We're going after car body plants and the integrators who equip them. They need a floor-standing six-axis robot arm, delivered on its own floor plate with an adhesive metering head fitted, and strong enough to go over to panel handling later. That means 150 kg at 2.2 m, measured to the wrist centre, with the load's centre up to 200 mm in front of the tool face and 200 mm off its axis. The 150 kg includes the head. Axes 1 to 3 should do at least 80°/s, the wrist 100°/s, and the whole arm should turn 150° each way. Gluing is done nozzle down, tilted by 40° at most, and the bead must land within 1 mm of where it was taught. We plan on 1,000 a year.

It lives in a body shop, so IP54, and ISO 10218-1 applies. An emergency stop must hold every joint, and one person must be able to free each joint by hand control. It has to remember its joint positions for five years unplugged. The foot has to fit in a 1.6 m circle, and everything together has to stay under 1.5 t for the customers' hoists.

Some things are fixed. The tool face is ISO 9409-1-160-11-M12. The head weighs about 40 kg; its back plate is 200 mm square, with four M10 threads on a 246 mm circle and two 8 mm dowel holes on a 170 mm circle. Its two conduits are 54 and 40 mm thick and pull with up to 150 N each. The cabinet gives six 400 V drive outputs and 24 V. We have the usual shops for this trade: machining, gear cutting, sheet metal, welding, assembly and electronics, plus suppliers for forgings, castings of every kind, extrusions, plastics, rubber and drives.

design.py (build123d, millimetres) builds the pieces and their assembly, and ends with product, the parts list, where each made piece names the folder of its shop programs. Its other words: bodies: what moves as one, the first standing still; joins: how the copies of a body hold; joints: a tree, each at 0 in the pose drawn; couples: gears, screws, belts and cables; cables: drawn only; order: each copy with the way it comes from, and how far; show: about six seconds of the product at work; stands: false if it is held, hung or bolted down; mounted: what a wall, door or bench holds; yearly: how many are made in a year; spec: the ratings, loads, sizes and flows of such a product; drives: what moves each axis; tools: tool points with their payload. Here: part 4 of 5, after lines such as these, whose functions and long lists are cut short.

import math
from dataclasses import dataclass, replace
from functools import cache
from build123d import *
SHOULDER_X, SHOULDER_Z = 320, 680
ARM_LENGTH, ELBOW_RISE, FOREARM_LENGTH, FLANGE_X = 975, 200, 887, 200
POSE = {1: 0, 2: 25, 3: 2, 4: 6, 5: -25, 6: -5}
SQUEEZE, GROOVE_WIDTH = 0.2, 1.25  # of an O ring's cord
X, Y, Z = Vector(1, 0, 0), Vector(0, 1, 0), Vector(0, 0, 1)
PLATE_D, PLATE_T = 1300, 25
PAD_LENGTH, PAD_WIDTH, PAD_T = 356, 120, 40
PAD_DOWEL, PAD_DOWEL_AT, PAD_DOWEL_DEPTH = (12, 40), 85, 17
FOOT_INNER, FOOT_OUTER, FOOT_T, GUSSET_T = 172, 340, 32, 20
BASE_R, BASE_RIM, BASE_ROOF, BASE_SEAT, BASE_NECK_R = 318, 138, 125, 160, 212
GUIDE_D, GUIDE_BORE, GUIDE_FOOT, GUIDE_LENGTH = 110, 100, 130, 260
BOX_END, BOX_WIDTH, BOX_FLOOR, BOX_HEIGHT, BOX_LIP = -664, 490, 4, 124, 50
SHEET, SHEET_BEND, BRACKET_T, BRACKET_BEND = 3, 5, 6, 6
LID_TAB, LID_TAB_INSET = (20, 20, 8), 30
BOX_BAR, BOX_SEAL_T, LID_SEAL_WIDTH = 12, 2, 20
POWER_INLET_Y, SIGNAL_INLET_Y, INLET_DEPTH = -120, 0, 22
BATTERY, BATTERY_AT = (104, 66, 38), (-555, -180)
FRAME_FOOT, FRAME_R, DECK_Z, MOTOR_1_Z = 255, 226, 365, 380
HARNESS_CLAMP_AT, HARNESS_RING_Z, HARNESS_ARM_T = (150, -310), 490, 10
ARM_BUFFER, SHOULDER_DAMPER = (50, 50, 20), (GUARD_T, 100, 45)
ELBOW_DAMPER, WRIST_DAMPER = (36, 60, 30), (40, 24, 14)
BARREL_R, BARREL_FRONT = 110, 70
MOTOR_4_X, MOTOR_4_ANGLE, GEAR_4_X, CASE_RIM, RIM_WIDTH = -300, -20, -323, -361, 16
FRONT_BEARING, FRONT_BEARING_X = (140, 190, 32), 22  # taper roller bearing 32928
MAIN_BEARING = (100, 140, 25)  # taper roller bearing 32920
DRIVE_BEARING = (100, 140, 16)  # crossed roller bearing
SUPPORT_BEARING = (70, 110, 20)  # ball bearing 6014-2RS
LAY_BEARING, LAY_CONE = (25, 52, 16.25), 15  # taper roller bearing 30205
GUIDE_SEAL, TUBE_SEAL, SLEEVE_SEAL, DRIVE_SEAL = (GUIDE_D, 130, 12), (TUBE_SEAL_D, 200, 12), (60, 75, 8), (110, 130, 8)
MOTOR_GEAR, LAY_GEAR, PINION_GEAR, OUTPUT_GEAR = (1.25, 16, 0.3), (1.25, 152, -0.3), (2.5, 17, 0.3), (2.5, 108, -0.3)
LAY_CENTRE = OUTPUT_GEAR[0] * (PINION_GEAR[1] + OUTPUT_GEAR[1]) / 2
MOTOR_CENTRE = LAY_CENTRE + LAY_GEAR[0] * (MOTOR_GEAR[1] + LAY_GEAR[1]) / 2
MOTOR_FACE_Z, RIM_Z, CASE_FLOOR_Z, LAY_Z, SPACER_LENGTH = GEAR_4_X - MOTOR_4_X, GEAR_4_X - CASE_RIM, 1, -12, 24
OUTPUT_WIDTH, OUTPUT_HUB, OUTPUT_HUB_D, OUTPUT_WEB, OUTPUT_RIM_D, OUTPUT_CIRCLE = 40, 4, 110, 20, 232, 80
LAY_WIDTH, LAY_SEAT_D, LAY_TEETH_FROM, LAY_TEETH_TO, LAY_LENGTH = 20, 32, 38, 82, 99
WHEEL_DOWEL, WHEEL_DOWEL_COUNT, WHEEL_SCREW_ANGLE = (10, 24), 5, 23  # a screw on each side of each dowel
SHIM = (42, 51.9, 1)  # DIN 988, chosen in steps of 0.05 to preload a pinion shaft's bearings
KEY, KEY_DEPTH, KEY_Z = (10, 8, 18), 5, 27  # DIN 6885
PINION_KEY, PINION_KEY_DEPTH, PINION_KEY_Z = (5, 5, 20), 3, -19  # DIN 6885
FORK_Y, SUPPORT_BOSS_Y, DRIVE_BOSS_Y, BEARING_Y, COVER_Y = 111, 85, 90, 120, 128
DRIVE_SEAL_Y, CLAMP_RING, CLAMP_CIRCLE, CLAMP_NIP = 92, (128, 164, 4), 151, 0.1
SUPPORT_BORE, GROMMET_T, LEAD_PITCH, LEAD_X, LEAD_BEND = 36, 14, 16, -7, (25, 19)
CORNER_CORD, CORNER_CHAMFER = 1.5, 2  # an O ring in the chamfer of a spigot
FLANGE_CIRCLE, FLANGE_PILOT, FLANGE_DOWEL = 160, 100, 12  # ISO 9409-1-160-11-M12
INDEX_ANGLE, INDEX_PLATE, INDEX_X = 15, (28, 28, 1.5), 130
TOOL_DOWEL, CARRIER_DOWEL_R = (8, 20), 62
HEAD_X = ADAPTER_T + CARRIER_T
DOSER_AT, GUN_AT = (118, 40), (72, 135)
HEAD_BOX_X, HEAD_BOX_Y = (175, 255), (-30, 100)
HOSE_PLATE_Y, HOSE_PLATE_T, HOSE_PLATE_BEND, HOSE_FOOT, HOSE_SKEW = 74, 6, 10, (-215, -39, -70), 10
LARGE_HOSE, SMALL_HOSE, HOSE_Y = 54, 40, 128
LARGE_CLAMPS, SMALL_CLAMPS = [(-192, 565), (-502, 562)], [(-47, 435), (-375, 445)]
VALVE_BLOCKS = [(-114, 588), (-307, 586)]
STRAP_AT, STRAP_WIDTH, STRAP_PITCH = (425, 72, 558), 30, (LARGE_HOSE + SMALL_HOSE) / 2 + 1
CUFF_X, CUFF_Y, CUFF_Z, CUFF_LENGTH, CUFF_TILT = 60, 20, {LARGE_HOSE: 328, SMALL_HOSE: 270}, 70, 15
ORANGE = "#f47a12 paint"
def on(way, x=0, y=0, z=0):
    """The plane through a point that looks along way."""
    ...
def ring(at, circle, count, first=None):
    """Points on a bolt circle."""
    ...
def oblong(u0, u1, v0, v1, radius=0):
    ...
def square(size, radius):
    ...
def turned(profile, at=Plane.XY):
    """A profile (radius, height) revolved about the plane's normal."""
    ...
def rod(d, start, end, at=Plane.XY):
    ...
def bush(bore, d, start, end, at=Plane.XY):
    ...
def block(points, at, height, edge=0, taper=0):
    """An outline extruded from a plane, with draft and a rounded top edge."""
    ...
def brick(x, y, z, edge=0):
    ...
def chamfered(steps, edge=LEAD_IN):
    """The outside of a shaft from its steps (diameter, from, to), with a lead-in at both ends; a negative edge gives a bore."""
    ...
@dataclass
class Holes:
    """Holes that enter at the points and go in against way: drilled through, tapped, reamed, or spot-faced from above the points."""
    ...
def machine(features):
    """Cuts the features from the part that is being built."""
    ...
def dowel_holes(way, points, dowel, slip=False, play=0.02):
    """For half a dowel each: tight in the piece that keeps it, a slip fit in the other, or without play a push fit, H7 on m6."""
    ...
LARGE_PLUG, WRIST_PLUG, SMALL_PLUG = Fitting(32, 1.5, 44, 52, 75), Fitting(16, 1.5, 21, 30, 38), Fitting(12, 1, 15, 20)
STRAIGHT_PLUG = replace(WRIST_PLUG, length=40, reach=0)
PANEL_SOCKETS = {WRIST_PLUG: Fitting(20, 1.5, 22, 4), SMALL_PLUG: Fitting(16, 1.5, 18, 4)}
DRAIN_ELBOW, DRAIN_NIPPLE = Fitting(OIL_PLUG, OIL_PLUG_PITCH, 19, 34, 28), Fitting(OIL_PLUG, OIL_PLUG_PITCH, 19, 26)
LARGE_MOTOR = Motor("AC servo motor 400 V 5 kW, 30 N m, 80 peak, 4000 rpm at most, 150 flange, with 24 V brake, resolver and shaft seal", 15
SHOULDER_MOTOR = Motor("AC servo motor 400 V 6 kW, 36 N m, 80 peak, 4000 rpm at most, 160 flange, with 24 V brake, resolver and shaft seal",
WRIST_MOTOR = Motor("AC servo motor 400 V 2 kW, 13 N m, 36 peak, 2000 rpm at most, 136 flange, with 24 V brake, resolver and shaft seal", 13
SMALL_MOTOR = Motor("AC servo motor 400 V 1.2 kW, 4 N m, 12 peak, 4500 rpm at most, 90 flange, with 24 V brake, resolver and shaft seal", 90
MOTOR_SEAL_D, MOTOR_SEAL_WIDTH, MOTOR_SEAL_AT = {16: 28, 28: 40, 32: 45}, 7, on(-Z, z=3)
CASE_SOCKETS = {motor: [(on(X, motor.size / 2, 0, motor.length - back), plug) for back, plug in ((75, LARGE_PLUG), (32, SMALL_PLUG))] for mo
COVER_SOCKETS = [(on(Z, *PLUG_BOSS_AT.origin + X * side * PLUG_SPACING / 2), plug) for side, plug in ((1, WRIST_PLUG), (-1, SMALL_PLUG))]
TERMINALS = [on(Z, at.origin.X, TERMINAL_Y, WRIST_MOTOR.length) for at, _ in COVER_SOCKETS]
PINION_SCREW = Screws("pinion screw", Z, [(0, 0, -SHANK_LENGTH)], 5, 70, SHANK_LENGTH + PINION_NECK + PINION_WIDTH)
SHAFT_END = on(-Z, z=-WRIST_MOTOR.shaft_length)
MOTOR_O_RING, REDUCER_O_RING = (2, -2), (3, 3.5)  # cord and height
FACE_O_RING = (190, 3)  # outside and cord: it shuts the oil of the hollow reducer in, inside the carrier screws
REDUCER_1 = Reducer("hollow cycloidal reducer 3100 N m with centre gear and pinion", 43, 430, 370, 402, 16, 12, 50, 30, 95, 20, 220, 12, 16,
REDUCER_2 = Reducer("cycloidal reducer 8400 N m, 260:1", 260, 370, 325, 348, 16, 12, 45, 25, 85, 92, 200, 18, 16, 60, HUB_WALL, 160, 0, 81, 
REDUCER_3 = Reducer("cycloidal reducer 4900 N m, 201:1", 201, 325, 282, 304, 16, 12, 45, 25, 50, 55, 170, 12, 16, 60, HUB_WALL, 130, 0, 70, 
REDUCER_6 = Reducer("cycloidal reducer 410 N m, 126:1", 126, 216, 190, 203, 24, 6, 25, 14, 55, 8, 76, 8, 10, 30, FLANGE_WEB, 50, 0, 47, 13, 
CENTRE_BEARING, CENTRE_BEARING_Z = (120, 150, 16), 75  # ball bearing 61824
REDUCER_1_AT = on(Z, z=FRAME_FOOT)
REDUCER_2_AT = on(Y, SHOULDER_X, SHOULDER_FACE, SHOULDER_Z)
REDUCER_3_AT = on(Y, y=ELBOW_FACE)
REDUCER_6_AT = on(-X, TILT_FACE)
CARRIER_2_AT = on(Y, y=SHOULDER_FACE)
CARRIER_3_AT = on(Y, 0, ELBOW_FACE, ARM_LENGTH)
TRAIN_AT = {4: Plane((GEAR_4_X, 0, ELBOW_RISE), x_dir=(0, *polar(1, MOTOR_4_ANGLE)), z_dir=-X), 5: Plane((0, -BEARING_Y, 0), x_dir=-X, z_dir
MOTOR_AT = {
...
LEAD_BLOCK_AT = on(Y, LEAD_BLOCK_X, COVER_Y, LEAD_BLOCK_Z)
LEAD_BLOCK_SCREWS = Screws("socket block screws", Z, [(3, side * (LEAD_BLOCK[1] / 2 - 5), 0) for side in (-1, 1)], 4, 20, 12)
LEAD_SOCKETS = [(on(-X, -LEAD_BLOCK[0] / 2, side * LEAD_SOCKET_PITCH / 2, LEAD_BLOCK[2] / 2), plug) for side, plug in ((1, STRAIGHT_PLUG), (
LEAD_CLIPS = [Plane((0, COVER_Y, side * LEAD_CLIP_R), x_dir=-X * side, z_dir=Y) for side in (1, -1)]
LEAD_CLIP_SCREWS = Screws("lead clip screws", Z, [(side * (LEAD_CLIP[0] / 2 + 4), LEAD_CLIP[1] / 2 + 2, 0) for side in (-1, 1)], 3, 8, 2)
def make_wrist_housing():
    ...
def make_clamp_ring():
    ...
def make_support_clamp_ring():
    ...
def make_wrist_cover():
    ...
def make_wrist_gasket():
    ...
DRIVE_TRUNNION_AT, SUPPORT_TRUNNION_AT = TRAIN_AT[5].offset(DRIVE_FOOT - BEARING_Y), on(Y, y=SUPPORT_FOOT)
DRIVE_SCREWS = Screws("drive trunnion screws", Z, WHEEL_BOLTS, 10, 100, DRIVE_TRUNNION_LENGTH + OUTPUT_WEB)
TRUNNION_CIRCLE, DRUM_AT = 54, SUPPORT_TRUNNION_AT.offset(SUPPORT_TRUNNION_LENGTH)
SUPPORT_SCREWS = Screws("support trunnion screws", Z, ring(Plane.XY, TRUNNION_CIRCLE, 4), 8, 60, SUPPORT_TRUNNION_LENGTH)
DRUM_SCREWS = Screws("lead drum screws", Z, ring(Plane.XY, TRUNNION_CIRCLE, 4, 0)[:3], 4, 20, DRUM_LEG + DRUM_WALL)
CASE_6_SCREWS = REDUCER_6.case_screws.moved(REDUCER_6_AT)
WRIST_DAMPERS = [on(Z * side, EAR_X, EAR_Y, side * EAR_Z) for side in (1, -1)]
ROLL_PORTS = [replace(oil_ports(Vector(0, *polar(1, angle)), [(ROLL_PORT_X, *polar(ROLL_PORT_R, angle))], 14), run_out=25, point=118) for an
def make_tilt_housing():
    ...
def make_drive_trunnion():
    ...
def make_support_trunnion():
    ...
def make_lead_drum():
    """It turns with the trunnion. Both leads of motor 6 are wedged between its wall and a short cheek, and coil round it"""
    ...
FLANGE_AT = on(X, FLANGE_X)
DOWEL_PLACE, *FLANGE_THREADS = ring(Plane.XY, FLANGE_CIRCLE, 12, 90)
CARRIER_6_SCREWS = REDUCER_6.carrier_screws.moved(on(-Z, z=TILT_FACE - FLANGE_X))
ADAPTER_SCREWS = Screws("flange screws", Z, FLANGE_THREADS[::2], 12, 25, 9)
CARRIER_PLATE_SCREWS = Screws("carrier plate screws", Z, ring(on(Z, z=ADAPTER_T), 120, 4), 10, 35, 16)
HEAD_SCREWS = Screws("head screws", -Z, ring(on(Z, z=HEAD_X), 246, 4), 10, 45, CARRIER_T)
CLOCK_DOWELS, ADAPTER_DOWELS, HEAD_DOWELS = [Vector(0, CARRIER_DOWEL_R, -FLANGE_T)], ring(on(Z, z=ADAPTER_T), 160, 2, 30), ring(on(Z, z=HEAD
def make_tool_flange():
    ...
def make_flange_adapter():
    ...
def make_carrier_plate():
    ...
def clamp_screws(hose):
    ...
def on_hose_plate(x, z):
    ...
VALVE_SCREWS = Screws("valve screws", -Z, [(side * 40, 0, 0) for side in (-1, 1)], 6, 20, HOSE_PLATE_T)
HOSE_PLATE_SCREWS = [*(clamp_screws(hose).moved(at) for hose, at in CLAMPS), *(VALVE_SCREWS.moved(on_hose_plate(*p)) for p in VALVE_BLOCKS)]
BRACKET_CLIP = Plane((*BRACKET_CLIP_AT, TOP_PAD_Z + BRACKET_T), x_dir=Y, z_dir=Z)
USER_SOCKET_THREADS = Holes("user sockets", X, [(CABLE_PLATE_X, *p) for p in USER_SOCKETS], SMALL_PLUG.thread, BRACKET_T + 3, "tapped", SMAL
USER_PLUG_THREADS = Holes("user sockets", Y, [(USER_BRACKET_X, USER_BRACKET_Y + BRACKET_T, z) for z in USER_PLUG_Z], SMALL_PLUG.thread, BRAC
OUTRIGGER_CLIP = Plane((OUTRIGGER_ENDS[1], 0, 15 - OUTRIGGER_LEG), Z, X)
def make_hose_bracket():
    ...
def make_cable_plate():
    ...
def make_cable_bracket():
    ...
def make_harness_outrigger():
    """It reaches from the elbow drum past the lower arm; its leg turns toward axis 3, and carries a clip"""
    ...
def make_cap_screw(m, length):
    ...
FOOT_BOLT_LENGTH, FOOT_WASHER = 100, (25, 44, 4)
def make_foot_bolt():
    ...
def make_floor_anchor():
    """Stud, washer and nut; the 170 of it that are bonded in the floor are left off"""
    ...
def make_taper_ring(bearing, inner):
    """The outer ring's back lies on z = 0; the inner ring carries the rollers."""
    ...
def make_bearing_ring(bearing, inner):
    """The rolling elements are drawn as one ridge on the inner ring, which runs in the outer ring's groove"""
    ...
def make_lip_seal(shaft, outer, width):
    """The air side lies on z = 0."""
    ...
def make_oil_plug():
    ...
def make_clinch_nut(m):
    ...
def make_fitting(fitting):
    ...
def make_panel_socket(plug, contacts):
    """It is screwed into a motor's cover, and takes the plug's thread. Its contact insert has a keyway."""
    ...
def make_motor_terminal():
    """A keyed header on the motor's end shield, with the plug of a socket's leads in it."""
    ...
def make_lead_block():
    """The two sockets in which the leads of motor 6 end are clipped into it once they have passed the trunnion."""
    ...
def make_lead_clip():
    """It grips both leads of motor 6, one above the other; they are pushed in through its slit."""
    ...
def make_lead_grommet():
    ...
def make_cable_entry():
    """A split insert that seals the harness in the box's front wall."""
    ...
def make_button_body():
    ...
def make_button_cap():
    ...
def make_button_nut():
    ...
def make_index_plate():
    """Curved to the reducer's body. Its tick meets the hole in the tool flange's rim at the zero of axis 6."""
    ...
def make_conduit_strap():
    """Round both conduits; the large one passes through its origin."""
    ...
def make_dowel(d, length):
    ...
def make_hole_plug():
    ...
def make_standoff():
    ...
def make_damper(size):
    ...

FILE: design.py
def make_inlet(size):
    with BuildPart() as inlet:
        with BuildSketch():
            RectangleRounded(size[0] + 24, size[1] + 14, 5)
        extrude(amount=4)
        with BuildSketch(Plane.XY.offset(-INLET_DEPTH)):
            RectangleRounded(size[0] - 1, size[1] - 1, 6)
        extrude(amount=INLET_DEPTH + 26)
        with BuildSketch(Plane.XY.offset(10)):
            RectangleRounded(size[0] - 7, size[1] - 7, 4)
        extrude(amount=16, mode=Mode.SUBTRACT)
        machine([inlet_screws(size).clear])
    return inlet.part


def make_battery():
    with BuildPart() as battery:
        with BuildSketch():
            RectangleRounded(*BATTERY[:2], 4)
        extrude(amount=BATTERY[2])
        with BuildSketch():
            RectangleRounded(BATTERY[0] + 24, 20, 4)
        extrude(amount=BATTERY_SCREWS.grip)
        machine([BATTERY_SCREWS.clear])
    return battery.part


def make_earth_lug():
    with BuildPart() as lug:
        add(rod(17, 0, EARTH_SCREW.grip))
        add(brick((0, 26), (-4, 4), (0, EARTH_SCREW.grip)))
        add(brick((12, 26), (-4, 4), (0, 8)))
        Hole(4.2)
    return lug.part


def make_conduit_clamp(hose):
    centre = HOSE_Y - HOSE_PLATE_Y
    with BuildPart() as clamp:
        add(turned([(0, -20), (0.9 * hose, -20, 8), (0.9 * hose, 20, 8), (0, 20)], on(X, z=centre)))
        add(block(oblong(-16, 16, -hose / 2 - 10, hose / 2 + 10, 4), Plane.XY, centre))
        add(turned([(0, -20), *chamfered([(hose + 2, -20, 20)], -6), (0, 20)], on(X, z=centre)), mode=Mode.SUBTRACT)
        machine([clamp_screws(hose).tapped])
    return clamp.part


HARNESS_CLAMP_THREAD = replace(HARNESS_CLAMP_SCREW, points=[(0, 0, 0)]).tapped


def make_harness_clamp():
    centre = HARNESS_RING_Z - DECK_Z - HARNESS_ARM_T
    with BuildPart() as clamp:
        add(block(square(30, 5), Plane.XY, centre))
        add(turned([(0, -12), (33, -12, 4), (33, 12, 4), (0, 12)], on(X, z=centre)))
        add(rod(50, -20, 20, on(X, z=centre)), mode=Mode.SUBTRACT)
        machine([HARNESS_CLAMP_THREAD])
    return clamp.part


def make_cable_clip():
    with BuildPart() as clip:
        add(block(oblong(-14, 14, -29, 29, 5), Plane.XY, 51, 4))
        add(block(oblong(-25, 25, CLIP_SCREW.grip, 46, 8), on(X, -20), 40), mode=Mode.SUBTRACT)
        machine([CLIP_SCREW.spot(50), CLIP_SCREW.clear])
    return clip.part


def make_valve_terminal():
    with BuildPart() as terminal:
        add(brick((-54, 54), (-36, 36), (0, 14), 2))
        for k in range(5):
            add(brick((20 * k - 49, 20 * k - 31), (-30, 30), (10, 26), 2))
        machine([VALVE_SCREWS.tapped])
    return terminal.part


# ================================================================ metering head, bought; x = 0 is the flange's face
# Its servo, screw, piston, valves and passages work as sold; only its outside is drawn, in solid blocks
HEAD_THREADS = HEAD_SCREWS.moved(on(X)).tapped
DOSER, GUN = on(Z, *DOSER_AT), on(Z, *GUN_AT)
HEAD_GLAND, HEAD_GLAND_T = on(Z, 203, 160, 230.8).rotated((-2, 0, 0)), 18
CUFFS = {hose: on(X, CUFF_X, CUFF_Y, z).rotated((0, CUFF_TILT, 0)) for hose, z in CUFF_Z.items()}


def make_head_doser():
    """Back plate, screw housing and metering cylinder with its tie rods."""
    with BuildPart() as doser:
        add(brick((HEAD_X, 78), (-100, 100), (-100, 100), 2))
        add(brick((70, HEAD_BOX_X[0]), (-5, 85), (-60, 110), 4))
        add(brick((78, 160), (0, 80), (100, 250), 6))
        add(rod(64, -225, 0, DOSER))
        add([rod(14, -225, -50, Plane(point)) for point in ring(DOSER, 104, 4)])
        add(block(square(98, 10), DOSER.offset(-128), 12))
        machine([HEAD_THREADS, dowel_holes(-X, [on(X).from_local_coords(point) for point in HEAD_DOWELS], TOOL_DOWEL, slip=True), Holes("edge hole", Y, [(64, 100, 36)], 7, 12)])
    return doser.part


def make_head_conduit_holder():
    """Its ribbed cuffs grip both conduits, and keep their pull off the hose and the leads inside."""
    with BuildPart() as holder:
        add(brick((CUFF_X - 14, 78), (CUFF_Y - 38, CUFF_Y + 38), (205, 366), 4))
        for hose, at in CUFFS.items():
            add(rod(hose + 5, -CUFF_LENGTH, 0, at))
            add([rod(hose + 9, z, z + 8, at) for z in range(-CUFF_LENGTH, -30, 14)])
    return holder.part


def make_head_box(z, lid_screws):
    (x0, x1), (y0, y1) = HEAD_BOX_X, HEAD_BOX_Y
    with BuildPart() as box:
        add(brick((x0, x1 - 9), HEAD_BOX_Y, z, 2))
        add(brick((x0 + 4, x1 - 4), (y0 + 1, y1 - 1), (z[0] + 1, z[1] - 1)))
        add(brick((x1 - 8, x1), HEAD_BOX_Y, z, 2))
        with BuildSketch(on(X, x1)):
            with Locations([(y, height) for y in (y0 + 10, y1 - 10) for height in lid_screws]):
                Circle(4.5)
        extrude(amount=-4, mode=Mode.SUBTRACT)
    return box.part


def make_head_connector(length, width, height):
    """A rectangular multi-pin plug on its socket, with the locking lever."""
    with BuildPart() as connector:
        add(block(oblong(-width / 2, width / 2, -length / 2 - 8, length / 2 + 8, 3), Plane.XY, 5))
        add(block(oblong(2 - width / 2, width / 2 - 2, -length / 2, length / 2, 5), Plane.XY, 26))
        add(block(oblong(-width / 2, width / 2, -length / 2 - 2, length / 2 + 2, 8), Plane.XY.offset(26), height - 26, 5, 2))
        add(block(oblong(-width / 2 - 4, width / 2 + 4, -length / 2 - 5, length / 2 + 5, 8), Plane.XY.offset(16), 7, 2))
    return connector.part


def make_head_gland():
    """The nut on the main connector's hood."""
    with BuildPart() as gland:
        with BuildSketch(HEAD_GLAND):
            RegularPolygon(22, 6, major_radius=False)
        extrude(amount=9)
        add(turned([(0, 9), (21, 9), (21, HEAD_GLAND_T, 3), (0, HEAD_GLAND_T)], HEAD_GLAND))
    return gland.part


def make_head_valve_block():
    with BuildPart() as valves:
        add(brick((66, 172), (-12, 92), (-335, -225), 4))
        add(bush(12, 26, 0, 14, on(Y, 104, 90, -292)))
        add(bush(6, 14, 0, 10, on(Y, 112, 90, -258)))
        add(brick((100, 190), (20, 92), (-440, -330), 3))
    return valves.part


def make_head_gun():
    with BuildPart() as gun:
        add(turned([(0, -492), (45, -492, 2), (45, -480, 2), (30, -480), (30, -462), (46, -462, 2), (46, -446, 2), (36, -446), (36, -410), (0, -410)], GUN))
        add([rod(8, -485, -410, Plane(point)) for point in ring(GUN, 77, 6)])
        add(brick((GUN_AT[0], 122), (123, 147), (-442, -414)))
    return gun.part


def make_head_gun_mount():
    with BuildPart() as mount:
        add(brick((122, 168), (92, 150), (-452, -362), 3))
        add(brick((160, 204), (92, 132), (-440, -380), 2))
        add(block([(104, -570, 8), (160, -560, 8), (166, -476, 20), (212, -462, 4), (212, -441), (104, -441)], on(-Y, y=100), 14))
        add([rod(14, 0, 5, on(Y, 145, 150, z)) for z in (-382, -432)])
    return mount.part


def make_head_regulator():
    at = on(X, 235, -66, -172)
    with BuildPart() as regulator:
        add(turned([(0, -24), (50, -24, 8), (50, 8, 8), (22, 16), (16, 42, 5), (0, 42)], at))
        add([rod(9, 0, 14, on(X, *point)) for point in ring(at, 80, 8)])
        add(rod(22, 0, 76, on(Y, 222, -66, -196)))
    return regulator.part


def make_solid(*solids):
    with BuildPart() as piece:
        add(solids)
    return piece.part


NOZZLE_TIP = -692

# ================================================================ where everything stands
BASE = Pos(0, 0, PLATE_T + PAD_T) * Rot(0, 0, -90)
FLOOR = Rot(0, 0, -90)
FRAME = BASE * Rot(0, 0, POSE[1])
LOWER = FRAME * Pos(SHOULDER_X, 0, SHOULDER_Z) * Rot(0, POSE[2], 0)
HOUSING = LOWER * Pos(0, 0, ARM_LENGTH) * Rot(0, POSE[3], 0)
WRIST = HOUSING * Pos(FOREARM_LENGTH, 0, ELBOW_RISE) * Rot(POSE[4], 0, 0)
HOSES = HOUSING * Rot(0, 0, -HOSE_SKEW)
TILT = WRIST * Rot(0, POSE[5], 0)
ROLL = TILT * Rot(POSE[6], 0, 0)
TUBE = WRIST * TUBE_IN_WRIST.location
FLANGE = ROLL * FLANGE_AT.location
HEAD = ROLL * Pos(FLANGE_X, 0, 0)
LINKS = {"base": BASE, "frame": FRAME, "lower arm": LOWER, "arm housing": HOUSING, "forearm": WRIST, "tilt": TILT, "tool": HEAD}
MOTOR_LINK = {1: "frame", 2: "frame", 3: "arm housing", 4: "arm housing", 5: "forearm", 6: "tilt"}
MOTOR = {axis: LINKS[link] * MOTOR_AT[axis].location for axis, link in MOTOR_LINK.items()}
REDUCERS = {1: REDUCER_1, 2: REDUCER_2, 3: REDUCER_3, 6: REDUCER_6}
CASE = {1: FRAME * REDUCER_1_AT.location, 2: FRAME * REDUCER_2_AT.location, 3: HOUSING * REDUCER_3_AT.location, 6: TILT * REDUCER_6_AT.location}
CARRIER = {1: BASE * REDUCER_1_AT.location, 2: LOWER * CARRIER_2_AT.location, 3: LOWER * CARRIER_3_AT.location, 6: ROLL * REDUCER_6_AT.location}
TRAIN = {axis: LINKS[MOTOR_LINK[axis]] * at.location for axis, at in TRAIN_AT.items()}
WHEEL = {4: TUBE * WHEEL_4_AT.location, 5: TILT * TRAIN_AT[5].offset(SPACER_LENGTH).location}
WHEEL_TURN = {4: MOTOR_4_ANGLE - POSE[4], 5: -POSE[5]}
WHEEL_JOINTS = [WHEEL[4] * Pos(0, 0, OUTPUT_HUB), TILT * DRIVE_TRUNNION_AT.location, WHEEL[5] * Pos(0, 0, OUTPUT_HUB)]


def meshed(turn, teeth, mate_teeth):
    """The turn of a gear that stands on +x of another, tooth in gap."""
    return 180 + (180 - turn * teeth) / mate_teeth


def facing(frame, heights):
    """Two places on a frame's z axis that look at each other."""
    return [frame * Pos(0, 0, heights[0]), frame * Pos(0, 0, heights[1]) * Rot(0, 180, 0)]


LAY_TURN = {axis: meshed(turn, OUTPUT_GEAR[1], PINION_GEAR[1]) for axis, turn in WHEEL_TURN.items()}
LAY = {axis: train * Pos(LAY_CENTRE, 0, LAY_Z) * Rot(0, 0, LAY_TURN[axis]) for axis, train in TRAIN.items()}
PINION = {axis: train * Pos(MOTOR_CENTRE, 0, MOTOR_FACE_Z + WRIST_MOTOR.shaft_length) * Rot(0, 0, meshed(LAY_TURN[axis], LAY_GEAR[1], MOTOR_GEAR[1]))
          for axis, train in TRAIN.items()}
LAY_BEARINGS = [place for train in TRAIN.values() for place in facing(train * Pos(LAY_CENTRE, 0, 0), CUP_BACKS)]
FRONT_BEARING_PLACE = HOUSING * on_tube(X, FRONT_BEARING_X).location
MAIN_BEARING_PLACE, DRIVE_BEARING_PLACE = TRAIN[4] * Pos(0, 0, -MAIN_BEARING[2]), TRAIN[5] * Pos(0, 0, -DRIVE_BEARING[2])
SUPPORT_BEARING_PLACE = WRIST * on(Y, y=BEARING_Y - SUPPORT_BEARING[2]).location


def places(frame, way, points):
    return [frame * Plane(point, z_dir=way).location for point in points]


def behind_sheet(*joints):
    return [place * Pos(0, 0, SHEET) for screws in joints for place in places(BASE, -screws.way, screws.points)]


ELBOW_CLIP = Plane(OUTRIGGER_AT.location * OUTRIGGER_CLIP.location)
CLIPS = [("base", BASE_CLIP, CLIP_SCREW), ("frame", CLIP_PLANE, CLIP_SCREW), ("lower arm", ARM_CLIP, CLIP_SCREW),
         ("arm housing", BRACKET_CLIP, SHORT_CLIP_SCREW), ("arm housing", COVER_CLIP, SHORT_CLIP_SCREW), ("arm housing", BARREL_CLIP, SHORT_CLIP_SCREW),
         ("arm housing", ELBOW_CLIP, SHORT_CLIP_SCREW)]
IN_CORNER = Pos(0, 0, (1 - SQUEEZE) * CORNER_CORD / 2 - 0.02)
# The wheels' screws stand in oil. On axis 4 the ring lies inside their circle, toward the dry cable way, and on axis 5 outside it
SLEEVE_RING, SPIGOT_RING = (joint * IN_CORNER for joint in WHEEL_JOINTS[:2])
OIL_PORTS = [(1, "base", DRAIN_PORT), (1, "frame", TURNTABLE_PORT), (2, "frame", SHOULDER_PORTS), (3, "arm housing", ELBOW_PORTS), (4, "arm housing", COVER_4_PORTS),
             (5, "forearm", COVER_5_PORTS), *[(6, "tilt", port) for port in ROLL_PORTS]]
OIL_PLUGS = [(axis, link, place) for axis, link, ports in OIL_PORTS for place in places(LINKS[link], ports.way, ports.points)]
DAMPERS = {"Shoulder damper": ("lower arm", SHOULDER_DAMPER, shoulder_dampers()), "Arm buffer": ("lower arm", ARM_BUFFER, [FRONT_DAMPER]),
           "Elbow damper": ("arm housing", ELBOW_DAMPER, ELBOW_DAMPERS), "Wrist damper": ("tilt", WRIST_DAMPER, WRIST_DAMPERS)}
BUTTON_PLACES = [BASE * BUTTONS_AT.location * Pos(*point) for point in BUTTONS]
# The link and frame that hold each motor's sockets, and the turn of its angled power plug
RAISED_SOCKETS = [(at.offset(PANEL_SOCKETS[plug].length), plug) for at, plug in COVER_SOCKETS]
SOCKETS = {**{axis: (MOTOR_LINK[axis], MOTOR[axis], CASE_SOCKETS.get(MOTORS[axis], RAISED_SOCKETS)) for axis in MOTORS}, 6: ("forearm", WRIST * LEAD_BLOCK_AT.location, LEAD_SOCKETS)}
PLUG_TURN = {1: 270, 2: 180, 3: 180, 4: 250, 5: 220, 6: 0}
MOTOR_PLUGS = {(axis, signal): (link, plug, frame * at.location * Rot(0, 0, PLUG_TURN[axis]))
               for axis, (link, frame, sockets) in SOCKETS.items() for signal, (at, plug) in enumerate(sockets)}
USER_PLUGS = [place for holes in (USER_SOCKET_THREADS, USER_PLUG_THREADS) for place in places(HOUSING, holes.way, holes.points)]

# Every screwed joint: the body that carries it, the frame that it is given in, and its screws.
FASTENINGS = {
    "earth": ("base", FLOOR, EARTH_SCREW),
    "carrier 1": ("base", BASE, CARRIER_1_SCREWS),
    "box": ("base", BASE, BOX_SCREWS),
    "box earth": ("base", BASE, BOX_EARTH_SCREW),
    "lid": ("base", BASE, LID_SCREWS.moved(LID_AT)),
    "panel": ("base", BASE, PANEL_SCREWS),
    "bars": ("base", BASE, BAR_SCREWS),
    "button guard": ("base", BASE, GUARD_SCREWS.moved(BUTTONS_AT)),
    "battery": ("base", BASE, BATTERY_SCREWS.moved(BATTERY_PLANE)),
    **{f"inlet {k}": ("base", BASE, screws) for k, screws in enumerate(INLET_SCREWS, 1)},
    **{f"measuring {k}": ("base", BASE, screws) for k, screws in enumerate(MEASURING_SCREWS, 1)},
    **{f"release {k}": ("base", BASE, screws) for k, screws in enumerate(RELEASE_SCREWS, 1)},
    "case 1": ("frame", FRAME, CASE_1_SCREWS),
    "case 2": ("frame", FRAME, CASE_2_SCREWS),
    "stop pin": ("frame", FRAME, STOP_PIN_SCREW.moved(STOP_PIN_AT)),
    "harness arm": ("frame", FRAME, HARNESS_ARM_SCREWS),
    "harness clamp": ("frame", FRAME, HARNESS_CLAMP_SCREW),
    "hoop": ("frame", FRAME, HOOP_SCREW),
    **{f"clip {k}": (link, LINKS[link], screw.moved(at)) for k, (link, at, screw) in enumerate(CLIPS, 1)},
    "carrier 2": ("lower arm", LOWER, CARRIER_2_SCREWS),
    "carrier 3": ("lower arm", LOWER, CARRIER_3_SCREWS),
    **{f"{name}-{k}": (link, LINKS[link], damper_screws(size).moved(at)) for name, (link, size, seats) in DAMPERS.items() for k, at in enumerate(seats, 1)},
    "case 3": ("arm housing", HOUSING, CASE_3_SCREWS),
    "gear cover 4": ("arm housing", HOUSING, COVER_4_SCREWS),
    "hose bracket": ("arm housing", HOUSING, HOSE_BRACKET_SCREWS),
    "cable bracket": ("arm housing", HOUSING, USER_BRACKET_SCREWS),
    "cable plate": ("arm housing", HOUSING, CABLE_PLATE_SCREWS),
    "outrigger": ("arm housing", HOUSING, OUTRIGGER_SCREWS.moved(OUTRIGGER_AT)),
    **{f"hose plate {k}": ("arm housing", HOSES, screws) for k, screws in enumerate(HOSE_PLATE_SCREWS, 1)},
    "wheel 4": ("forearm", WHEEL[4], WHEEL_SCREWS),
    "wrist": ("forearm", TUBE, WRIST_SCREWS),
    "gear cover 5": ("forearm", WRIST, COVER_5_SCREWS),
    "wrist cover": ("forearm", WRIST, WRIST_COVER_SCREWS),
    "clamp ring": ("forearm", WRIST, CLAMP_SCREWS.moved(CLAMP_FACE)),
    "support clamp ring": ("forearm", WRIST, SUPPORT_RING_SCREWS.moved(SUPPORT_FACE)),
    **{f"lead clip {k}": ("forearm", WRIST, LEAD_CLIP_SCREWS.moved(at)) for k, at in enumerate(LEAD_CLIPS, 1)},
    "lead drum": ("tilt", TILT, DRUM_SCREWS.moved(DRUM_AT)),
    "lead block": ("forearm", WRIST, LEAD_BLOCK_SCREWS.moved(LEAD_BLOCK_AT)),
    **{f"pinion {axis}": (f"rotor {axis}", frame, PINION_SCREW) for axis, frame in PINION.items()},
    "drive trunnion": ("tilt", TILT, DRIVE_SCREWS.moved(DRIVE_TRUNNION_AT)),
    "support trunnion": ("tilt", TILT, SUPPORT_SCREWS.moved(SUPPORT_TRUNNION_AT)),
    "case 6": ("tilt", TILT, CASE_6_SCREWS),
    "carrier 6": ("tool", FLANGE, CARRIER_6_SCREWS),
    "adapter": ("tool", FLANGE, ADAPTER_SCREWS),
    "carrier plate": ("tool", FLANGE, CARRIER_PLATE_SCREWS),
    "head": ("tool", FLANGE, HEAD_SCREWS),
    **{f"motor {axis}": (MOTOR_LINK[axis], MOTOR[axis], motor.screws) for axis, motor in MOTORS.items()},
    **{f"motor cover {axis}": (MOTOR_LINK[axis], MOTOR[axis], motor.cover_screws) for axis, motor in MOTORS.items()},
}
SCREW_SIZES = sorted({(screws.m, screws.length) for _, _, screws in FASTENINGS.values()})


def screws_of_size(m, length):
    return [(joint, body, place) for joint, (body, frame, screws) in FASTENINGS.items() if (screws.m, screws.length) == (m, length)
            for place in places(frame, screws.way, screws.heads)]


def copies(piece, where):
    return [place * piece for place in where]


def cap_screws(m, length):
    return copies(make_cap_screw(m, length), [place for _, _, place in screws_of_size(m, length)])


def in_motors(motor, *heights):
    return [MOTOR[axis] * Pos(0, 0, z) for axis in MOTORS if MOTORS[axis] is motor for z in heights or [0]]


def dampers(name):
    link, size, seats = DAMPERS[name]
    return copies(make_damper(size), [LINKS[link] * at.location for at in seats])


def plugs(size):
    return copies(make_fitting(size), [place for _, plug, place in MOTOR_PLUGS.values() if plug == size])


def main_bearings(axis):
    reducer = REDUCERS[axis]
    return copies(make_ring(reducer.carrier_d + 0.1, reducer.ring_d, reducer.at(40) - reducer.at(18)), [CASE[axis] * Pos(0, 0, reducer.at(z)) for z in (18, 77)])


def reducer_seal(axis):
    reducer = REDUCERS[axis]
    return CASE[axis] * Pos(0, 0, reducer.at(5)) * make_lip_seal(reducer.carrier_d, reducer.ring_d, reducer.at(16) - reducer.at(5))


def reducer_o_ring(axis):
    return CASE[axis] * Pos(0, 0, REDUCER_O_RING[1]) * make_o_ring(REDUCERS[axis].body_d, REDUCER_O_RING[0])


def discs(axis):
    return copies(make_cycloid_disc(REDUCERS[axis]), [CARRIER[axis] * place for place in disc_places(REDUCERS[axis])])


def crankshafts(axis):
    return copies(make_crankshaft(REDUCERS[axis]), [CARRIER[axis] * Pos(point) for point in ring(Plane.XY, 2 * REDUCERS[axis].crank_radius, 3, 0)])


def input_gear(axis):
    motor_z = round((MOTOR[axis].position - CASE[axis].position).length)
    return MOTOR[axis] * Pos(0, 0, -motor_z) * make_input_gear(REDUCERS[axis], MOTORS[axis], motor_z)


def on_head(way, *points):
    return [HEAD * on(way, *point).location for point in points]


if __name__ == "__main__":
    assembly = Compound(children=[
        FLOOR * make_floor_plate(),  # Floor plate-1
        *copies(make_floor_anchor(), [FLOOR * Pos(point + Z * PLATE_T) for point in ANCHORS]),  # Floor anchor
        *copies(make_earth_lug(), [FLOOR * Pos(EARTH_SCREW.points[0]) * Rot(0, 0, -25), BASE * Plane(BOX_EARTH_SCREW.points[0], -Y, -X).offset(SHEET).location]),  # Earth lug
        *copies(make_dowel(*PAD_DOWEL), [FLOOR * Pos(point - Z * PAD_DOWEL_DEPTH) for point in PAD_DOWELS]),  # Pad dowel
        *copies(make_pad(), [FLOOR * place for place in PADS]),  # Pad
        *copies(make_guide_sleeve(), [FLOOR * Pos(*point, PLATE_T) for point in SLEEVED_BOLTS]),  # Guide sleeve
        BASE * make_base(),  # Base-1
        *copies(make_ring(*FOOT_WASHER), [BASE * Pos(*point, FOOT_T) for point in FOOT_BOLTS]),  # Foot washer
        *copies(make_foot_bolt(), [BASE * Pos(*point, FOOT_T + FOOT_WASHER[2]) for point in FOOT_BOLTS]),  # Foot bolt
        *copies(make_hole_plug(), [BASE * Pos(point) for point in BASE_FIXTURE_HOLES.points]),  # Hole plug
        BASE * DRAIN_ELBOW_AT.location * make_fitting(DRAIN_ELBOW),  # Drain elbow-1
        BASE * DRAIN_NIPPLE_AT.location * make_fitting(DRAIN_NIPPLE),  # Drain nipple-1
        BASE * Pos(0, 0, BASE_SEAT + (1 - SQUEEZE) * FACE_O_RING[1] / 2) * make_o_ring(*FACE_O_RING),  # Carrier O ring-1
        BASE * Pos(0, 0, GUIDE_FOOT) * IN_CORNER * make_o_ring(GUIDE_D, CORNER_CORD),  # Guide tube O ring-1
        BASE * Pos(0, 0, GUIDE_FOOT) * make_guide_tube(),  # Guide tube-1
        BASE * make_box_wall(),  # Box wall-1
        BASE * make_box_floor(),  # Box floor-1
        *copies(make_box_bar(), [BASE * Pos(BOX_END + BOX_BAR / 2, 0, z) * Rot(0, 0, 90) for z in BAR_Z]),  # Box bar
        BASE * ENTRY_AT.location * make_cable_entry(),  # Cable entry grommet-1
        BASE * LID_AT.location * make_lid_gasket(),  # Lid gasket-1
        BASE * PANEL_AT.offset(SHEET).location * make_panel_gasket(),  # Panel gasket-1
        BASE * LID_AT.location * make_box_lid(),  # Box lid-1
        *copies(make_lid_tab(), [BASE * LID_AT.offset(-LID_TAB[2]).location * Pos(point) for point in LID_TABS]),  # Lid tab
        *copies(make_clinch_nut(4), behind_sheet(*PANEL_NUTS)),  # Clinch nut M4

        *copies(make_clinch_nut(5), behind_sheet(PANEL_SCREWS)),  # Clinch nut M5
        BASE * make_connector_plate(),  # Connector plate-1
        *copies(make_button_body(), BUTTON_PLACES),  # Brake button body
        *copies(make_button_cap(), BUTTON_PLACES),  # Brake button cap
        *copies(make_button_nut(), [place * Pos(0, 0, -SHEET) for place in BUTTON_PLACES]),  # Brake button nut
        BASE * BUTTONS_AT.location * make_button_guard(),  # Button guard-1
        BASE * INLETS[0][1].location * make_inlet(POWER_INLET),  # Power inlet-1
        BASE * INLETS[1][1].location * make_inlet(SIGNAL_INLET),  # Signal inlet-1
        BASE * MEASURING_AT.location * make_measurement_board(),  # Measurement board-1
        BASE * RELEASE_AT.location * make_brake_release_board(),  # Brake release board-1
        *copies(make_standoff(), [place for screws in (MEASURING_SCREWS[1], RELEASE_SCREWS[1]) for place in places(BASE, -screws.way, screws.points)]),  # Standoff
        BASE * BATTERY_PLANE.location * make_battery(),  # Battery-1

        FRAME * make_frame(),  # Frame-1
        FRAME * STOP_PIN_AT.location * make_stop_pin(),  # Stop pin-1
        FRAME * on(-Z, z=MOTOR_1_Z).location * make_lip_seal(*GUIDE_SEAL),  # Guide tube seal-1
        FRAME * make_cable_hoop(),  # Cable hoop-1
        FRAME * make_harness_arm(),  # Harness arm-1
        FRAME * Pos(HARNESS_CLAMP_SCREW.points[0]) * Rot(0, 0, -35) * make_harness_clamp(),  # Harness clamp-1
        *copies(make_cable_clip(), [LINKS[link] * at.location for link, at, _ in CLIPS]),  # Cable clip
        LOWER * make_lower_arm(),  # Lower arm-1
        *dampers("Shoulder damper"),  # Shoulder damper
        *dampers("Arm buffer"),  # Arm buffer

        HOUSING * make_arm_housing(),  # Arm housing-1
        *dampers("Elbow damper"),  # Elbow damper
        HOUSING * make_axis_4_gear_cover(),  # Axis 4 gear cover-1
        SLEEVE_RING * make_o_ring(SLEEVE_SEAL[0], CORNER_CORD),  # Sleeve O ring-1
        SPIGOT_RING * make_o_ring(MAIN_BEARING[0], CORNER_CORD),  # Spigot O ring-1
        TUBE * make_tube_shaft(),  # Tube shaft-1
        FRONT_BEARING_PLACE * make_taper_ring(FRONT_BEARING, False),  # Front bearing cup-1
        FRONT_BEARING_PLACE * make_taper_ring(FRONT_BEARING, True),  # Front bearing cone-1
        MAIN_BEARING_PLACE * make_taper_ring(MAIN_BEARING, False),  # Wheel bearing cup-1
        MAIN_BEARING_PLACE * make_taper_ring(MAIN_BEARING, True),  # Wheel bearing cone-1
        HOUSING * on_tube(-X, BARREL_FRONT).location * make_lip_seal(*TUBE_SEAL),  # Tube seal-1
        *copies(make_preload_spacer(), TRAIN.values()),  # Preload spacer
        WHEEL[4] * Pos(0, 0, OUTPUT_HUB) * make_cable_sleeve(),  # Cable sleeve-1
        HOUSING * SLEEVE_SEAL_AT.offset(-SLEEVE_SEAL[2]).location * make_lip_seal(*SLEEVE_SEAL),  # Sleeve seal-1
        *copies(make_output_wheel(), WHEEL.values()),  # Output wheel
        *copies(make_dowel(*WHEEL_DOWEL), [joint * Pos(point - Z * WHEEL_DOWEL[1] / 2) for joint in WHEEL_JOINTS for point in WHEEL_DOWELS]),  # Wheel dowel
        *copies(make_pinion_shaft(), LAY.values()),  # Pinion shaft
        *copies(make_key(*KEY), [place * KEY_AT.location for place in LAY.values()]),  # Key
        *copies(make_intermediate_wheel(), [place * Pos(0, 0, LAY_TEETH_FROM - LAY_WIDTH) for place in LAY.values()]),  # Intermediate wheel
        *copies(make_taper_ring(LAY_BEARING, True), LAY_BEARINGS),  # Pinion bearing inner ring
        *copies(make_taper_ring(LAY_BEARING, False), LAY_BEARINGS),  # Pinion bearing outer ring
        *copies(make_ring(*SHIM, 0.1), [place * Pos(0, 0, -SHIM[2]) for place in LAY_BEARINGS[1::2]]),  # Preload shim
        PINION[4] * make_motor_pinion(),  # Axis 4 pinion-1
        PINION[5] * make_motor_pinion(),  # Axis 5 pinion-1
        *copies(make_key(*PINION_KEY), [place * PINION_KEY_AT.location for place in PINION.values()]),  # Pinion key
        *copies(make_dowel(*DOWEL), [place * Pos(0, 0, -DOWEL[1] / 2) for place in places(HOUSING, -X, COVER_4_DOWELS) + places(WRIST, -Y, COVER_5_DOWELS)]),  # Cover dowel

        WRIST * make_wrist_housing(),  # Wrist housing-1
        WRIST * make_axis_5_gear_cover(),  # Axis 5 gear cover-1
        WRIST * on(Y, y=COVER_Y).location * make_wrist_gasket(),  # Wrist gasket-1
        WRIST * make_wrist_cover(),  # Wrist cover-1
        TILT * make_tilt_housing(),  # Tilt housing-1
        TILT * DRIVE_TRUNNION_AT.location * make_drive_trunnion(),  # Drive trunnion-1
        TILT * SUPPORT_TRUNNION_AT.location * make_support_trunnion(),  # Support trunnion-1
        *dampers("Wrist damper"),  # Wrist damper
        DRIVE_BEARING_PLACE * make_bearing_ring(DRIVE_BEARING, False),  # Drive bearing outer ring-1
        DRIVE_BEARING_PLACE * make_bearing_ring(DRIVE_BEARING, True),  # Drive bearing inner ring-1
        TRAIN[5] * make_clamp_ring(),  # Clamp ring-1
        SUPPORT_BEARING_PLACE * make_bearing_ring(SUPPORT_BEARING, False),  # Support bearing outer ring-1
        SUPPORT_BEARING_PLACE * make_bearing_ring(SUPPORT_BEARING, True),  # Support bearing inner ring-1
        WRIST * on(Y, y=BEARING_Y).location * make_support_clamp_ring(),  # Support clamp ring-1
        WRIST * on(-Y, y=-DRIVE_SEAL_Y).location * make_lip_seal(*DRIVE_SEAL),  # Drive seal-1
        TILT * on(Y, y=BEARING_Y - 2 * GROMMET_T).location * make_lead_grommet(),  # Lead grommet-1
        TILT * DRUM_AT.location * make_lead_drum(),  # Lead drum-1
        *copies(make_lead_clip(), [WRIST * at.location for at in LEAD_CLIPS]),  # Lead clip
        WRIST * LEAD_BLOCK_AT.location * make_lead_block(),  # Lead socket block-1
        TILT * on(X, INDEX_X).location * Rot(0, 0, INDEX_ANGLE) * make_index_plate(),  # Index plate-1
        FLANGE * make_tool_flange(),  # Tool flange-1

        *copies(make_motor_case(LARGE_MOTOR), in_motors(LARGE_MOTOR)),  # Large motor case
        *copies(make_motor_stator(LARGE_MOTOR), in_motors(LARGE_MOTOR)),  # Large motor stator
        *copies(make_motor_rotor(LARGE_MOTOR), in_motors(LARGE_MOTOR)),  # Large motor rotor
        *copies(make_motor_bearing(LARGE_MOTOR), in_motors(LARGE_MOTOR, *LARGE_MOTOR.bearing_z)),  # Large motor bearing
        *copies(make_motor_brake(LARGE_MOTOR), in_motors(LARGE_MOTOR, LARGE_MOTOR.brake_z)),  # Large motor brake
        *copies(make_motor_resolver(LARGE_MOTOR), in_motors(LARGE_MOTOR, LARGE_MOTOR.resolver_z)),  # Large motor resolver
        *copies(make_o_ring(LARGE_MOTOR.pilot, MOTOR_O_RING[0]), in_motors(LARGE_MOTOR, MOTOR_O_RING[1])),  # Large motor O ring
        *copies(make_lip_seal(*LARGE_MOTOR.seal), [place * MOTOR_SEAL_AT.location for place in in_motors(LARGE_MOTOR)]),  # Large motor seal
        *copies(make_large_motor_cover(), in_motors(LARGE_MOTOR)),  # Large motor cover
        *copies(make_motor_case(SHOULDER_MOTOR), in_motors(SHOULDER_MOTOR)),  # Shoulder motor case
        *copies(make_motor_stator(SHOULDER_MOTOR), in_motors(SHOULDER_MOTOR)),  # Shoulder motor stator
        *copies(make_motor_rotor(SHOULDER_MOTOR), in_motors(SHOULDER_MOTOR)),  # Shoulder motor rotor
        *copies(make_motor_bearing(SHOULDER_MOTOR), in_motors(SHOULDER_MOTOR, *SHOULDER_MOTOR.bearing_z)),  # Shoulder motor bearing
        *copies(make_motor_brake(SHOULDER_MOTOR), in_motors(SHOULDER_MOTOR, SHOULDER_MOTOR.brake_z)),  # Shoulder motor brake
        *copies(make_motor_resolver(SHOULDER_MOTOR), in_motors(SHOULDER_MOTOR, SHOULDER_MOTOR.resolver_z)),  # Shoulder motor resolver
        *copies(make_o_ring(SHOULDER_MOTOR.pilot, MOTOR_O_RING[0]), in_motors(SHOULDER_MOTOR, MOTOR_O_RING[1])),  # Shoulder motor O ring
        *copies(make_lip_seal(*SHOULDER_MOTOR.seal), [place * MOTOR_SEAL_AT.location for place in in_motors(SHOULDER_MOTOR)]),  # Shoulder motor seal
        *copies(make_shoulder_motor_cover(), in_motors(SHOULDER_MOTOR)),  # Shoulder motor cover
        *copies(make_motor_case(WRIST_MOTOR), in_motors(WRIST_MOTOR)),  # Wrist motor case
        *copies(make_motor_stator(WRIST_MOTOR), in_motors(WRIST_MOTOR)),  # Wrist motor stator
        *copies(make_motor_rotor(WRIST_MOTOR), [place * SHAFT_END.location.inverse() for place in PINION.values()]),  # Wrist motor rotor
        *copies(make_motor_bearing(WRIST_MOTOR), in_motors(WRIST_MOTOR, *WRIST_MOTOR.bearing_z)),  # Wrist motor bearing
        *copies(make_motor_brake(WRIST_MOTOR), in_motors(WRIST_MOTOR, WRIST_MOTOR.brake_z)),  # Wrist motor brake
        *copies(make_motor_resolver(WRIST_MOTOR), in_motors(WRIST_MOTOR, WRIST_MOTOR.resolver_z)),  # Wrist motor resolver
        *copies(make_o_ring(WRIST_MOTOR.pilot, MOTOR_O_RING[0]), in_motors(WRIST_MOTOR, MOTOR_O_RING[1])),  # Wrist motor O ring
        *copies(make_lip_seal(*WRIST_MOTOR.seal), [place * MOTOR_SEAL_AT.location for place in in_motors(WRIST_MOTOR)]),  # Wrist motor seal
        *copies(make_wrist_motor_cover(), in_motors(WRIST_MOTOR)),  # Wrist motor cover
        *copies(make_motor_terminal(), [MOTOR[axis] * at.location for axis in TRAIN for at in TERMINALS]),  # Wrist motor terminal
        *copies(make_panel_socket(WRIST_PLUG, 9), [MOTOR[axis] * COVER_SOCKETS[0][0].location for axis in TRAIN]),  # Wrist power socket
        *copies(make_panel_socket(SMALL_PLUG, 8), [MOTOR[axis] * COVER_SOCKETS[1][0].location for axis in TRAIN]),  # Resolver socket
        *copies(make_motor_case(SMALL_MOTOR), in_motors(SMALL_MOTOR)),  # Small motor case
        *copies(make_motor_stator(SMALL_MOTOR), in_motors(SMALL_MOTOR)),  # Small motor stator
        *copies(make_motor_rotor(SMALL_MOTOR), in_motors(SMALL_MOTOR)),  # Small motor rotor
        *copies(make_motor_bearing(SMALL_MOTOR), in_motors(SMALL_MOTOR, *SMALL_MOTOR.bearing_z)),  # Small motor bearing
        *copies(make_motor_brake(SMALL_MOTOR), in_motors(SMALL_MOTOR, SMALL_MOTOR.brake_z)),  # Small motor brake
        *copies(make_motor_resolver(SMALL_MOTOR), in_motors(SMALL_MOTOR, SMALL_MOTOR.resolver_z)),  # Small motor resolver
        *copies(make_o_ring(SMALL_MOTOR.pilot, MOTOR_O_RING[0]), in_motors(SMALL_MOTOR, MOTOR_O_RING[1])),  # Small motor O ring
        *copies(make_lip_seal(*SMALL_MOTOR.seal), [place * MOTOR_SEAL_AT.location for place in in_motors(SMALL_MOTOR)]),  # Small motor seal
        *copies(make_small_motor_cover(), in_motors(SMALL_MOTOR)),  # Small motor cover
        *plugs(LARGE_PLUG),  # Power plug
        *plugs(WRIST_PLUG),  # Wrist power plug
        *plugs(STRAIGHT_PLUG),  # Straight power plug
        *plugs(SMALL_PLUG),  # Small plug

        CASE[1] * make_pin_housing(REDUCER_1),  # Reducer 1 pin housing-1
        CARRIER[1] * make_carrier(REDUCER_1),  # Reducer 1 carrier-1
        *main_bearings(1),  # Reducer 1 main bearing
        *discs(1),  # Reducer 1 disc
        *crankshafts(1),  # Reducer 1 crankshaft
        reducer_seal(1),  # Reducer 1 seal-1
        reducer_o_ring(1),  # Reducer 1 O ring-1
        CASE[1] * Pos(0, 0, CENTRE_BEARING_Z) * make_ring(*CENTRE_BEARING),  # Reducer 1 centre bearing-1
        CASE[1] * make_centre_gear(),  # Reducer 1 centre gear-1
        MOTOR[1] * make_axis_1_pinion(),  # Reducer 1 input gear-1
        CASE[2] * make_pin_housing(REDUCER_2),  # Reducer 2 pin housing-1
        CARRIER[2] * make_carrier(REDUCER_2),  # Reducer 2 carrier-1
        *main_bearings(2),  # Reducer 2 main bearing
        *discs(2),  # Reducer 2 disc
        *crankshafts(2),  # Reducer 2 crankshaft
        reducer_seal(2),  # Reducer 2 seal-1
        reducer_o_ring(2),  # Reducer 2 O ring-1
        input_gear(2),  # Reducer 2 input gear-1
        CASE[3] * make_pin_housing(REDUCER_3),  # Reducer 3 pin housing-1
        CARRIER[3] * make_carrier(REDUCER_3),  # Reducer 3 carrier-1
        *main_bearings(3),  # Reducer 3 main bearing
        *discs(3),  # Reducer 3 disc
        *crankshafts(3),  # Reducer 3 crankshaft
        reducer_seal(3),  # Reducer 3 seal-1
        reducer_o_ring(3),  # Reducer 3 O ring-1
        input_gear(3),  # Reducer 3 input gear-1
        CASE[6] * make_pin_housing(REDUCER_6),  # Reducer 6 pin housing-1
        CARRIER[6] * make_carrier(REDUCER_6),  # Reducer 6 carrier-1
        *main_bearings(6),  # Reducer 6 main bearing
        *discs(6),  # Reducer 6 disc
        *crankshafts(6),  # Reducer 6 crankshaft
        reducer_seal(6),  # Reducer 6 seal-1
        reducer_o_ring(6),  # Reducer 6 O ring-1
        input_gear(6),  # Reducer 6 input gear-1
        *copies(make_oil_plug(), [place for _, _, place in OIL_PLUGS]),  # Oil plug

        HOSES * make_hose_bracket(),  # Hose bracket-1
        *copies(make_conduit_clamp(LARGE_HOSE), [HOSES * on_hose_plate(*point).location for point in LARGE_CLAMPS]),  # Large conduit clamp
        *copies(make_conduit_clamp(SMALL_HOSE), [HOSES * on_hose_plate(*point).location for point in SMALL_CLAMPS]),  # Small conduit clamp
        *copies(make_valve_terminal(), [HOSES * on_hose_plate(*point).location for point in VALVE_BLOCKS]),  # Valve terminal
        HOUSING * on(X, *STRAP_AT).location * make_conduit_strap(),  # Conduit strap-1
        HOUSING * make_cable_plate(),  # Cable plate-1
        HOUSING * make_cable_bracket(),  # Cable bracket-1
        HOUSING * OUTRIGGER_AT.location * make_harness_outrigger(),  # Harness outrigger-1
        *copies(make_fitting(SMALL_PLUG), USER_PLUGS),  # User plug

        FLANGE * Pos(DOWEL_PLACE - Z * FLANGE_DOWEL) * make_dowel(FLANGE_DOWEL, 2 * FLANGE_DOWEL),  # Flange dowel-1
        *copies(make_dowel(*TOOL_DOWEL), [FLANGE * Pos(point - Z * TOOL_DOWEL[1] / 2) for point in CLOCK_DOWELS + ADAPTER_DOWELS + HEAD_DOWELS]),  # Tool dowel
        FLANGE * make_flange_adapter(),  # Flange adapter-1
        FLANGE * make_carrier_plate(),  # Carrier plate-1
        HEAD * make_head_doser(),  # Head doser-1
        HEAD * make_head_conduit_holder(),  # Head conduit holder-1
        HEAD * make_solid(brick((82, 154), (4, 76), (250, 336), 6)),  # Head drive-1
        HEAD * make_solid(brick((84, 152), (6, 74), (336, 400), 8)),  # Head drive cap-1
        HEAD * make_head_box((-124, 264), (-112, 70, 252)),  # Head junction box-1
        HEAD * make_head_box((264, 510), (276, 498)),  # Head upper box-1
        *copies(make_head_connector(96, 52, 92), on_head(Y, (203, HEAD_BOX_Y[1], 182))),  # Head main connector
        HEAD * make_head_gland(),  # Head gland-1
        *copies(make_head_connector(82, 44, 52), on_head(Y, (200, HEAD_BOX_Y[1], -64)) + on_head(-Y, (222, HEAD_BOX_Y[0], 378))),  # Head side connector
        *copies(make_head_connector(24, 28, 104), on_head(Y, (200, HEAD_BOX_Y[1], 82), (200, HEAD_BOX_Y[1], 28))),  # Head small connector
        *copies(make_solid(turned([(0, 0), (9, 0), (8, 12, 3), (0, 12)])), on_head(X, *[(HEAD_BOX_X[1], y, z) for y in (13, 40, 67) for z in (211, 235)])),  # Head socket cap
        *copies(make_solid(turned([(0, 0), (8, 0), (8, 30), (4, 52), (0, 52)])), on_head(X, *[(HEAD_BOX_X[1], 64, 5 - 30 * k) for k in range(4)])),  # Head round plug
        HEAD * make_head_valve_block(),  # Head manifold-1
        HEAD * make_solid(brick((172, 228), (10, 70), (-300, -232), 2), bush(8, 18, 0, 18, on(X, 226, 40, -266))),  # Head inlet block-1
        HEAD * make_solid(brick((176, 228), (10, 70), (-232, -172), 3), rod(30, 0, 40, on(X, 226, 40, -192))),  # Head inlet actuator-1
        HEAD * make_head_regulator(),  # Head regulator-1
        HEAD * make_solid(turned([(0, -282), (15, -282), (15, -205), (9, -198), (9, -165), (0, -165)], on(Z, 72, 107))),  # Head pressure cell-1
        HEAD * make_head_gun_mount(),  # Head gun mount-1
        HEAD * make_solid(brick((170, 204), (94, 130), (-380, -322), 3)),  # Head pilot block-1
        HEAD * make_head_gun(),  # Head gun-1
        HEAD * make_solid(turned([(0, -410), (47, -410, 2), (47, -378, 3), (15, -378), (15, -340), (9, -335), (8, -285), (0, -285)], GUN)),  # Head gun cap-1
        HEAD * make_solid(turned([(0, -610), (31, -610, 3), (31, -560), (37, -556), (37, -492), (0, -492)], GUN)),  # Head gun barrel-1
        HEAD * make_solid(turned([(0, NOZZLE_TIP), (2, NOZZLE_TIP), (9, -676), (9, -668), (20, -668, 4), (20, -610), (0, -610)], GUN)),  # Head nozzle-1

        *cap_screws(3, 6),  # Screw M3x6
        *cap_screws(3, 8),  # Screw M3x8
        *cap_screws(4, 10),  # Screw M4x10
        *cap_screws(4, 16),  # Screw M4x16
        *cap_screws(4, 20),  # Screw M4x20
        *cap_screws(4, 25),  # Screw M4x25
        *cap_screws(5, 12),  # Screw M5x12
        *cap_screws(5, 70),  # Screw M5x70
        *cap_screws(6, 12),  # Screw M6x12
        *cap_screws(6, 16),  # Screw M6x16
        *cap_screws(6, 20),  # Screw M6x20
        *cap_screws(6, 25),  # Screw M6x25
        *cap_screws(6, 45),  # Screw M6x45
        *cap_screws(8, 12),  # Screw M8x12
        *cap_screws(8, 16),  # Screw M8x16
        *cap_screws(8, 20),  # Screw M8x20
        *cap_screws(8, 30),  # Screw M8x30
        *cap_screws(8, 60),  # Screw M8x60
        *cap_screws(10, 30),  # Screw M10x30
        *cap_screws(10, 35),  # Screw M10x35
        *cap_screws(10, 45),  # Screw M10x45
        *cap_screws(10, 50),  # Screw M10x50
        *cap_screws(10, 100),  # Screw M10x100
        *cap_screws(12, 20),  # Screw M12x20
        *cap_screws(12, 25),  # Screw M12x25
        *cap_screws(12, 45),  # Screw M12x45
        *cap_screws(12, 50),  # Screw M12x50
        *cap_screws(16, 60),  # Screw M16x60
    ])


# ================================================================ the product
def spot(frame, *point):
    return [round(v, 3) for v in (frame * Pos(*point)).position]


def heading(frame, way):
    return [round(v, 6) for v in (frame * Pos(way)).position - frame.position]


def each(piece, *numbers):
    return [f"{piece}-{n}" for n in numbers]


def first(piece, count):
    return each(piece, *range(1, count + 1))


SCREW_COPIES = [(joint, body, f"Screw M{m}x{length}-{n}") for m, length in SCREW_SIZES for n, (joint, body, _) in enumerate(screws_of_size(m, length), 1)]
MOTOR_NAMES = {LARGE_MOTOR: "Large motor", SHOULDER_MOTOR: "Shoulder motor", WRIST_MOTOR: "Wrist motor", SMALL_MOTOR: "Small motor"}
MOTOR_NUMBER = {1: 1, 2: 1, 3: 2, 4: 1, 5: 2, 6: 1}
TUBE_DOWELS, TILT_DOWELS, TRUNNION_DOWELS = (first("Wheel dowel", n * WHEEL_DOWEL_COUNT)[-WHEEL_DOWEL_COUNT:] for n in (1, 2, 3))
PLUG_NAMES = {LARGE_PLUG: "Power plug", WRIST_PLUG: "Wrist power plug", STRAIGHT_PLUG: "Straight power plug", SMALL_PLUG: "Small plug"}


def motor_part(axis, part):
    return f"{MOTOR_NAMES[MOTORS[axis]]} {part}-{MOTOR_NUMBER[axis]}"


def motor_standing(axis):
    n = MOTOR_NUMBER[axis]
    pairs = [copy for part in ["bearing"] + ["terminal"] * (axis in TRAIN) for copy in each(f"{MOTOR_NAMES[MOTORS[axis]]} {part}", 2 * n - 1, 2 * n)]
    return [motor_part(axis, part) for part in ("case", "stator", "brake", "resolver", "seal", "O ring")] + pairs


def cover_sockets(axis):
    return [f"{name}-{MOTOR_NUMBER[axis]}" for name in ("Wrist power socket", "Resolver socket")] * (axis in TRAIN)


def motor_plugs(axis):
    return [f"{name}-{n}" for size, name in PLUG_NAMES.items()
            for n, (owner, _) in enumerate((lead for lead, (_, plug, _) in MOTOR_PLUGS.items() if plug == size), 1) if owner == axis]


def case_side(axis):
    return [f"Reducer {axis} pin housing-1", f"Reducer {axis} seal-1", f"Reducer {axis} O ring-1", *first(f"Reducer {axis} main bearing", 2)]


def carrier_side(axis):
    return [f"Reducer {axis} carrier-1", *first(f"Reducer {axis} disc", 2), *first(f"Reducer {axis} crankshaft", 3)]


# ---------------------------------------------------------------- pieces
def made(material, finish, *names):
    return {name: {"folder": name.lower().replace(" ", "_"), "material": material, "finish": finish} for name in names}


def bought(title, material, finish, grams=None, threads=None):
    return {"bought": title, "material": material, "finish": finish, **({"grams": round(grams)} if grams else {}), **({"threads": threads} if threads else {})}


def tapped(*features):
    return [{"male": False, "d": holes.d, "pitch": holes.pitch, "from": list(Vector(p)), "to": list(Vector(p) - holes.way * holes.depth)} for holes in features for p in holes.points]


def male(d, pitch, length):
    return [{"male": True, "d": d, "pitch": pitch, "from": [0, 0, 0], "to": [0, 0, -length]}]


def motor_pieces(motor):
    sockets = [plug.socket(at) for at, plug in CASE_SOCKETS.get(motor, [])]
    grams, name = 1000 * motor.kilograms, MOTOR_NAMES[motor]
    return {f"{name} case": bought(motor.title, "aluminium A356", ORANGE, 0.27 * grams, tapped(motor.cover_screws.tapped, *sockets)),
            f"{name} stator": bought(motor.title, "copper", "copper", 0.37 * grams),
            f"{name} rotor": bought(motor.title, "steel C45", "ground steel", 0.2 * grams, tapped(PINION_SCREW.moved(SHAFT_END).tapped) if motor is WRIST_MOTOR else None),
            f"{name} bearing": bought(motor.title, BEARING_STEEL, "ground steel", 0.015 * grams),
            f"{name} brake": bought(motor.title, "steel C45", "blackened steel", 0.115 * grams),
            f"{name} resolver": bought(motor.title, "steel C45", "zinc steel", 0.015 * grams),
            f"{name} seal": bought(motor.title, "rubber FKM", "black rubber", 0.5 * motor.shaft),
            f"{name} O ring": bought(motor.title, "rubber NBR", "black rubber", 2)}
